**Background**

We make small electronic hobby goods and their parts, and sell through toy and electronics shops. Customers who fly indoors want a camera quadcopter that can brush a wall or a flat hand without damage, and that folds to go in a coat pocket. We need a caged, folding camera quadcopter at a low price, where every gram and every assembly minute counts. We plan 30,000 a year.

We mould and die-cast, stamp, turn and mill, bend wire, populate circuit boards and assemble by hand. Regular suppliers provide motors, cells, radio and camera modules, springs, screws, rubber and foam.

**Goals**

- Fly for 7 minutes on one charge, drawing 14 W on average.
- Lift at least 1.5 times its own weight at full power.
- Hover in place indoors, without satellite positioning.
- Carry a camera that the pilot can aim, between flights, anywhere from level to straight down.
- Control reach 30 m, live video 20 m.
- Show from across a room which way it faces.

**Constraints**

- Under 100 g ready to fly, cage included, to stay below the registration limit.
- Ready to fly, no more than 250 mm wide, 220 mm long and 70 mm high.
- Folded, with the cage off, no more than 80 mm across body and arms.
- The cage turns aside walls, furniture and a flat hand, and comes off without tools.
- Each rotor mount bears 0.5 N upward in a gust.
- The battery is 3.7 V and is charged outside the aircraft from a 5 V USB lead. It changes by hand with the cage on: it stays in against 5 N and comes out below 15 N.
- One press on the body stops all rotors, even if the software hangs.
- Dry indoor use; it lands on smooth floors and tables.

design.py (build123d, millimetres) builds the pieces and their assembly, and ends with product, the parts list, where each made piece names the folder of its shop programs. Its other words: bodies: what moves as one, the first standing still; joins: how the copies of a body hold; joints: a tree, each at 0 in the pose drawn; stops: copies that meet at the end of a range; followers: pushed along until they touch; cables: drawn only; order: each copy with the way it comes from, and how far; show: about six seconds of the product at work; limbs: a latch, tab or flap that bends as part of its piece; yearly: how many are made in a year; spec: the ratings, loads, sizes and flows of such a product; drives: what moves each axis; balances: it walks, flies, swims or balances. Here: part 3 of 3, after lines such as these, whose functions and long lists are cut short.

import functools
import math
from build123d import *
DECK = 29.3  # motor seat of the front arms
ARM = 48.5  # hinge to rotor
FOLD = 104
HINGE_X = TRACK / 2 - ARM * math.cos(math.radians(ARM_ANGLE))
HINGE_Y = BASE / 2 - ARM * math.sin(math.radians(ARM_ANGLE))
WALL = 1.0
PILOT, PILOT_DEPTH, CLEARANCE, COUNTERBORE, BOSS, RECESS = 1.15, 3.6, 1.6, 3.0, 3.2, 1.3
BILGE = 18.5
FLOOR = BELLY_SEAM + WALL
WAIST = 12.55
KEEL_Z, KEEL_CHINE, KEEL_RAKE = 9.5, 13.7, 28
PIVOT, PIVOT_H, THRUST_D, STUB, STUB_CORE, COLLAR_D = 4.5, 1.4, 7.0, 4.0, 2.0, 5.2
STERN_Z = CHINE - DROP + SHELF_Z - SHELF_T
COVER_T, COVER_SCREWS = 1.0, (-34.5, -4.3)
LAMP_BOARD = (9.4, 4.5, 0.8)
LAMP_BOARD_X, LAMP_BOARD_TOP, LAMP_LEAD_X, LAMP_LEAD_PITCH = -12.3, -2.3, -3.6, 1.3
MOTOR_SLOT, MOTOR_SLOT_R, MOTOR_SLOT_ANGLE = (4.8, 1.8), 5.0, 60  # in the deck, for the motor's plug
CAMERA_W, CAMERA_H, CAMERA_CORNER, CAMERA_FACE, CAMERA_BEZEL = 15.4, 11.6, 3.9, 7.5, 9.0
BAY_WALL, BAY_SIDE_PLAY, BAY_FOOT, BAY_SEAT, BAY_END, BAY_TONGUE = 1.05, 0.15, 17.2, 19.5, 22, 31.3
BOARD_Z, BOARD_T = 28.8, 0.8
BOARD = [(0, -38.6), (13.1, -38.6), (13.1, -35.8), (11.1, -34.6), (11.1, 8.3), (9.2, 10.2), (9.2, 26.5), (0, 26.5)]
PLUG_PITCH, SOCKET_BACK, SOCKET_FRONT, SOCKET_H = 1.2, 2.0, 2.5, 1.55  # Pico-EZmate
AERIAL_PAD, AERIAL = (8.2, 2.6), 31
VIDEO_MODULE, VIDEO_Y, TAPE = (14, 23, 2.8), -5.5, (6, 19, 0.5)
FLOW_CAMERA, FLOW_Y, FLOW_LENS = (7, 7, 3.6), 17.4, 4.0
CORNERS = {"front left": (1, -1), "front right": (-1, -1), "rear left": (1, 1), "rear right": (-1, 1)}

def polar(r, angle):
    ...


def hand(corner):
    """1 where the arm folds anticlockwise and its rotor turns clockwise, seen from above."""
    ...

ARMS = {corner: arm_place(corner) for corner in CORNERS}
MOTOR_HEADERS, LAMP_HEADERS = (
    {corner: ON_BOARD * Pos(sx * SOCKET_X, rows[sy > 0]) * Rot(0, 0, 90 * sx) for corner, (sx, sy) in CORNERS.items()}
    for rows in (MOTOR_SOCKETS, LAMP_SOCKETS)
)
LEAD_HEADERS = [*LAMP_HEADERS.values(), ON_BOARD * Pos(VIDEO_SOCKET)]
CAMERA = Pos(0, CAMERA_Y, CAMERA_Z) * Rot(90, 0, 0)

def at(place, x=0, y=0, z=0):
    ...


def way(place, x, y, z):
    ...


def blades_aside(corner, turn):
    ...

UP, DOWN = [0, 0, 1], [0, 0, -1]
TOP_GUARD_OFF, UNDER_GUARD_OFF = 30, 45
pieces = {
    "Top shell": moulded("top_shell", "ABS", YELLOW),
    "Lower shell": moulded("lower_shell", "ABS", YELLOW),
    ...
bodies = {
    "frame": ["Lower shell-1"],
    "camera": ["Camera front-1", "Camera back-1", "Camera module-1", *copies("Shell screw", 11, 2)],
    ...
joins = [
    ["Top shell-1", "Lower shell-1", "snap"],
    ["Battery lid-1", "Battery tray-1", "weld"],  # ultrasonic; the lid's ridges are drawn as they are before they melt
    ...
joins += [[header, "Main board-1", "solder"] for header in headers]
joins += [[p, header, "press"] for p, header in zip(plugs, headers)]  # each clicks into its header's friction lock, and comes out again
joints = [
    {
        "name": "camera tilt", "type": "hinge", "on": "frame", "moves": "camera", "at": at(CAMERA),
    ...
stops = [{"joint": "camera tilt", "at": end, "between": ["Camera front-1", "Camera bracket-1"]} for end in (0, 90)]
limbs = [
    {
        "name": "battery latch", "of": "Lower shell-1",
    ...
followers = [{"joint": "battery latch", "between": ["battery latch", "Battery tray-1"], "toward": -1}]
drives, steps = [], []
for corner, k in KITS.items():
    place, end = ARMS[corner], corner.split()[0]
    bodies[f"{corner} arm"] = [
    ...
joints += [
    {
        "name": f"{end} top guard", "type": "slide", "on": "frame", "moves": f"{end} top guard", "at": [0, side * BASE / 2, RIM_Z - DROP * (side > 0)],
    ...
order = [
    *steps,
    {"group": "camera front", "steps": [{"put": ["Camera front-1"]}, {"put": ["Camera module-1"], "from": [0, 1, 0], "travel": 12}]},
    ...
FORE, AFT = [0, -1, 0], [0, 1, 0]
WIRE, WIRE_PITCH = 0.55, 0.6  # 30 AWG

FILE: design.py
def harness(corner):
    """Three phase wires and three lamp wires, from the arm through its hinge boss to their two plugs."""
    place, (sx, sy), turn = ARMS[corner], CORNERS[corner], hand(corner)
    inward, board_way, wires = way(place, -1, 0, 0), [-sx, 0, 0], []
    for layer, colours in ((1, ("red", "black", "white")), (-1, ("red", "blue", "black"))):  # the motor's wires, then the lamp's
        for k, colour in zip((-1, 0, 1), colours):
            lane, level, beside = k * WIRE_PITCH, -2.9 + layer * WIRE_PITCH / 2, turn * layer * (BOSS / 2 + 0.42)
            if layer > 0:
                x, y = polar(MOTOR_SLOT_R + 0.3, turn * (MOTOR_SLOT_ANGLE + 7 * k))
                run = [
                    (at(place, x, y, 2.3), DOWN), (at(place, x, y, -1.6), DOWN), (at(place, -1.5, turn * 4.6, -3.9 - lane), inward),
                    (at(place, -6, turn * 2.5, -3.9 - lane), way(place, -1, -0.6 * turn, 0)),
                    *[(at(place, along, turn * lane, -5), inward) for along in (-11, -17)],
                ]
                end = at(MOTOR_HEADERS[corner], sx * k * PLUG_PITCH, -2, 0.9)
            else:
                run = [
                    (at(place, LAMP_BOARD_X + LAMP_LEAD_X, k * LAMP_LEAD_PITCH, LAMP_BOARD_TOP - LAMP_BOARD[2]), way(place, -1, 0, -1)),
                    (at(place, -19, lane, -4.1), inward),
                ]
                end = at(LAMP_HEADERS[corner], (-1.5, -0.5, 1.5)[k + 1] * PLUG_PITCH, -2, 0.9)
            run += [(at(place, COVER_SCREWS[0] + along, beside, -2.7 + lane), inward) for along in (3, -1.2)]
            run += [
                (at(place, -40.5, lane, level), inward), (at(place, 2.2 - ARM, lane, level), inward),
                *[(at(place, layer * WIRE_PITCH / 2 - ARM, lane, z), UP) for z in (-0.7, PIVOT_H - 0.4)],
            ]
            if sy < 0:
                over = DECK + PIVOT_H + 1.1 + layer * WIRE_PITCH / 2
                inside = [([sx * (HINGE_X - reach), lane - HINGE_Y, over], board_way) for reach in (2, 3.8)] + [(end, board_way)]
            else:
                gap, y = WAIST - WALL - 0.29, 20.3 + 1.5 * layer * WIRE_PITCH + lane  # between the bay roof's side and the hull
                inside = [
                    ([sx * (HINGE_X - 2.2), HINGE_Y - 1.6 + lane, 14.3 + layer * WIRE_PITCH / 2], [-sx, -0.7, 0.2]),
                    ([sx * WAIST, 20.2 + lane, 14.7 + layer * WIRE_PITCH / 2], [-sx, 0, 0.3]),
                    *[([sx * gap, y, z], UP) for z in (BAY_FOOT - 0.6, BILGE + 1)],
                    ([sx * (gap - 0.1), end[1], BOARD_Z - 0.8], UP), (end, board_way),
                ]
            through = [[f"{corner} arm", *point] for point in run] + [["frame", *point] for point in inside]
            wires.append({"d": WIRE, "finish": f"{colour} plastic", "through": through})
    return wires


def lead(d, finish, *points, body="frame"):
    return {"d": d, "finish": finish, "through": [[body, list(point), list(direction)] for point, direction in points]}


MODULE_TOP = KEEL_Z + WALL + TAPE[2] + 0.8
MODULE_FRONT, MODULE_BACK = (VIDEO_Y + side * (VIDEO_MODULE[1] / 2 - 0.5) for side in (-1, 1))

# Supply rails
#   VBAT  3.7 V, 3.2 A in hover, 7.7 A with all four motors at their limit: cell, protection board, keyed socket, and the header J1
#         (9 A) under the main board. The pack is charged outside, by a USB charging lead that plugs into its socket.
#   VSW   VBAT behind the main switch Q1, which starts softly: the four bridges, arm and nose lamps, and the video module.
#   +3V0  regulator U4, fed from VBAT, 0.15 A: flight processor, sensors, receiver, the four speed processors and the tail lamps.
# Stop
#   The top button toggles the on/off chip U6, which works Q1 and enables U4. A press cuts the drives, whatever the processors do.
#   The flight processor can only switch off, and does so after two minutes at rest, before the video module grows hot.
# Loads
#   Motors: MOSFETs Q11 to Q46 (5 A) under speed processors U12 to U42, plugs J2 to J5 (2 A), three 30 AWG wires each. A shunt under
#   each bridge holds it to 1.8 A, at a start, a stall or on a full cell. Position comes from back EMF against a resistor star.
#   Arm lamps, 40 mA each: plugs J7 to J10, three 30 AWG wires each.
#   Video module, 0.25 A: plug J6, four-core flat lead with its serial line. Nose and flow cameras: a flat cable each to the module.
#   Nose lamps (10 mA each), tail lamps, inertial sensor, barometer, receiver and switch sit on the main board.
cables = [
    *[wire for corner in CORNERS for wire in harness(corner)],
    lead(
        WIRE, "grey plastic", ((6.4, -15.5, MODULE_TOP), UP), ((7.6, -18.5, 14.2), FORE), ((8, -21, FLOOR), UP),
        ((6.5, -23.5, 23), (-0.5, -0.6, 1)), ((1.5, -28.5, 26), FORE), ((0, BOARD[0][1] + 0.5, BOARD_Z - 2.3), FORE),
        ((0, BOARD[0][1] - 1.5, BOARD_Z - 0.3), UP), ((0, BOARD[0][1] + 0.5, BOARD_Z + BOARD_T + 0.9), AFT), (at(LEAD_HEADERS[-1], 0, -2, 0.9), AFT),
    ),
    {"d": 0.25, "finish": "#8a5a1c plastic", "through": [
        ["camera", at(CAMERA, 0, -1, CAMERA_FACE - 5.3), AFT], ["camera", at(CAMERA, 0, -1.6, -5.6), AFT],
        ["frame", [0, -32.3, 14.3], UP], ["frame", [0, -32.1, 18.6], UP], ["frame", [0, -30.7, 20], AFT],
        ["frame", [0, -29.3, 18.6], DOWN], ["frame", [0, -29.1, 16], DOWN],
        ["frame", [0, -27.4, 14.4], AFT], ["frame", [0, -24, 14.3], AFT], ["frame", [0, MODULE_FRONT, MODULE_TOP + 0.6], AFT],
    ]},
    # Quarter-wave aerials: the receiver's lies under the roof, the video module's in the keel
    lead(
        0.6, "grey plastic", ((*AERIAL_PAD, BOARD_Z + BOARD_T), UP),
        ((AERIAL_PAD[0], AERIAL_PAD[1] - 2.6, 32.4), FORE),
        ((AERIAL_PAD[0] - 3, AERIAL_PAD[1] + 1.5 - AERIAL, 32.4), FORE),
    ),
    lead(0.6, "grey plastic", ((-6.2, -15, MODULE_TOP), UP), ((-7.4, -12.6, MODULE_TOP + 2), AFT), ((-8.6, AERIAL - 16.5, MODULE_TOP + 2), AFT)),
    lead(
        0.25, "#8a5a1c plastic", ((0, FLOW_Y - 2.5, STERN_Z + WALL + FLOW_CAMERA[2]), UP),
        ((0, FLOW_Y - 5.5, MODULE_TOP + 0.6), FORE), ((0, MODULE_BACK, MODULE_TOP + 0.6), FORE),
    ),
]

SPIN = 1440
show = [
    {"light": True, "seconds": 0.2},
    {"move": {**{f"{corner} strap": 180 for corner in CORNERS}, "camera tilt": 90}, "seconds": 0.7},
    {"move": {**{f"{corner} rotor": SPIN for corner in CORNERS}, "camera tilt": 0}, "seconds": 2.8, "steady": True},
    {"move": {**{f"{corner} strap": 0 for corner in CORNERS}, "front top guard": TOP_GUARD_OFF, "rear top guard": TOP_GUARD_OFF}, "seconds": 0.5},
    {"move": {f"{corner} under guard": UNDER_GUARD_OFF for corner in CORNERS}, "seconds": 0.4},
    {"move": {joint: value for corner, (_, sy) in CORNERS.items() for joint, value in blades_aside(corner, SPIN - 90 * sy).items()}, "seconds": 0.4},
    {"move": {"rear left fold": 60, "rear right fold": 60}, "seconds": 0.4},
    {"move": {"rear left fold": FOLD, "rear right fold": FOLD, "rear left rotor": SPIN, "rear right rotor": SPIN}, "seconds": 0.4},
    {"move": {"front left fold": FOLD, "front right fold": FOLD}, "seconds": 0.6},
]

product = {
    "name": "Caged folding camera quadcopter drone",
    "yearly": 30000,
    "pieces": pieces,
    "bodies": bodies,
    "joins": joins,
    "joints": joints,
    "stops": stops,
    "limbs": limbs,
    "followers": followers,
    "drives": drives,
    "balances": True,  # it flies
    "cables": cables,
    "order": order,
    "show": show,
    "spec": {"grams": 80, "volts": 3.7, "watts": 14, "run_hours": 0.117, "loads": [{"on": "Motor base-1", "newtons": 0.5, "way": UP}]},
}
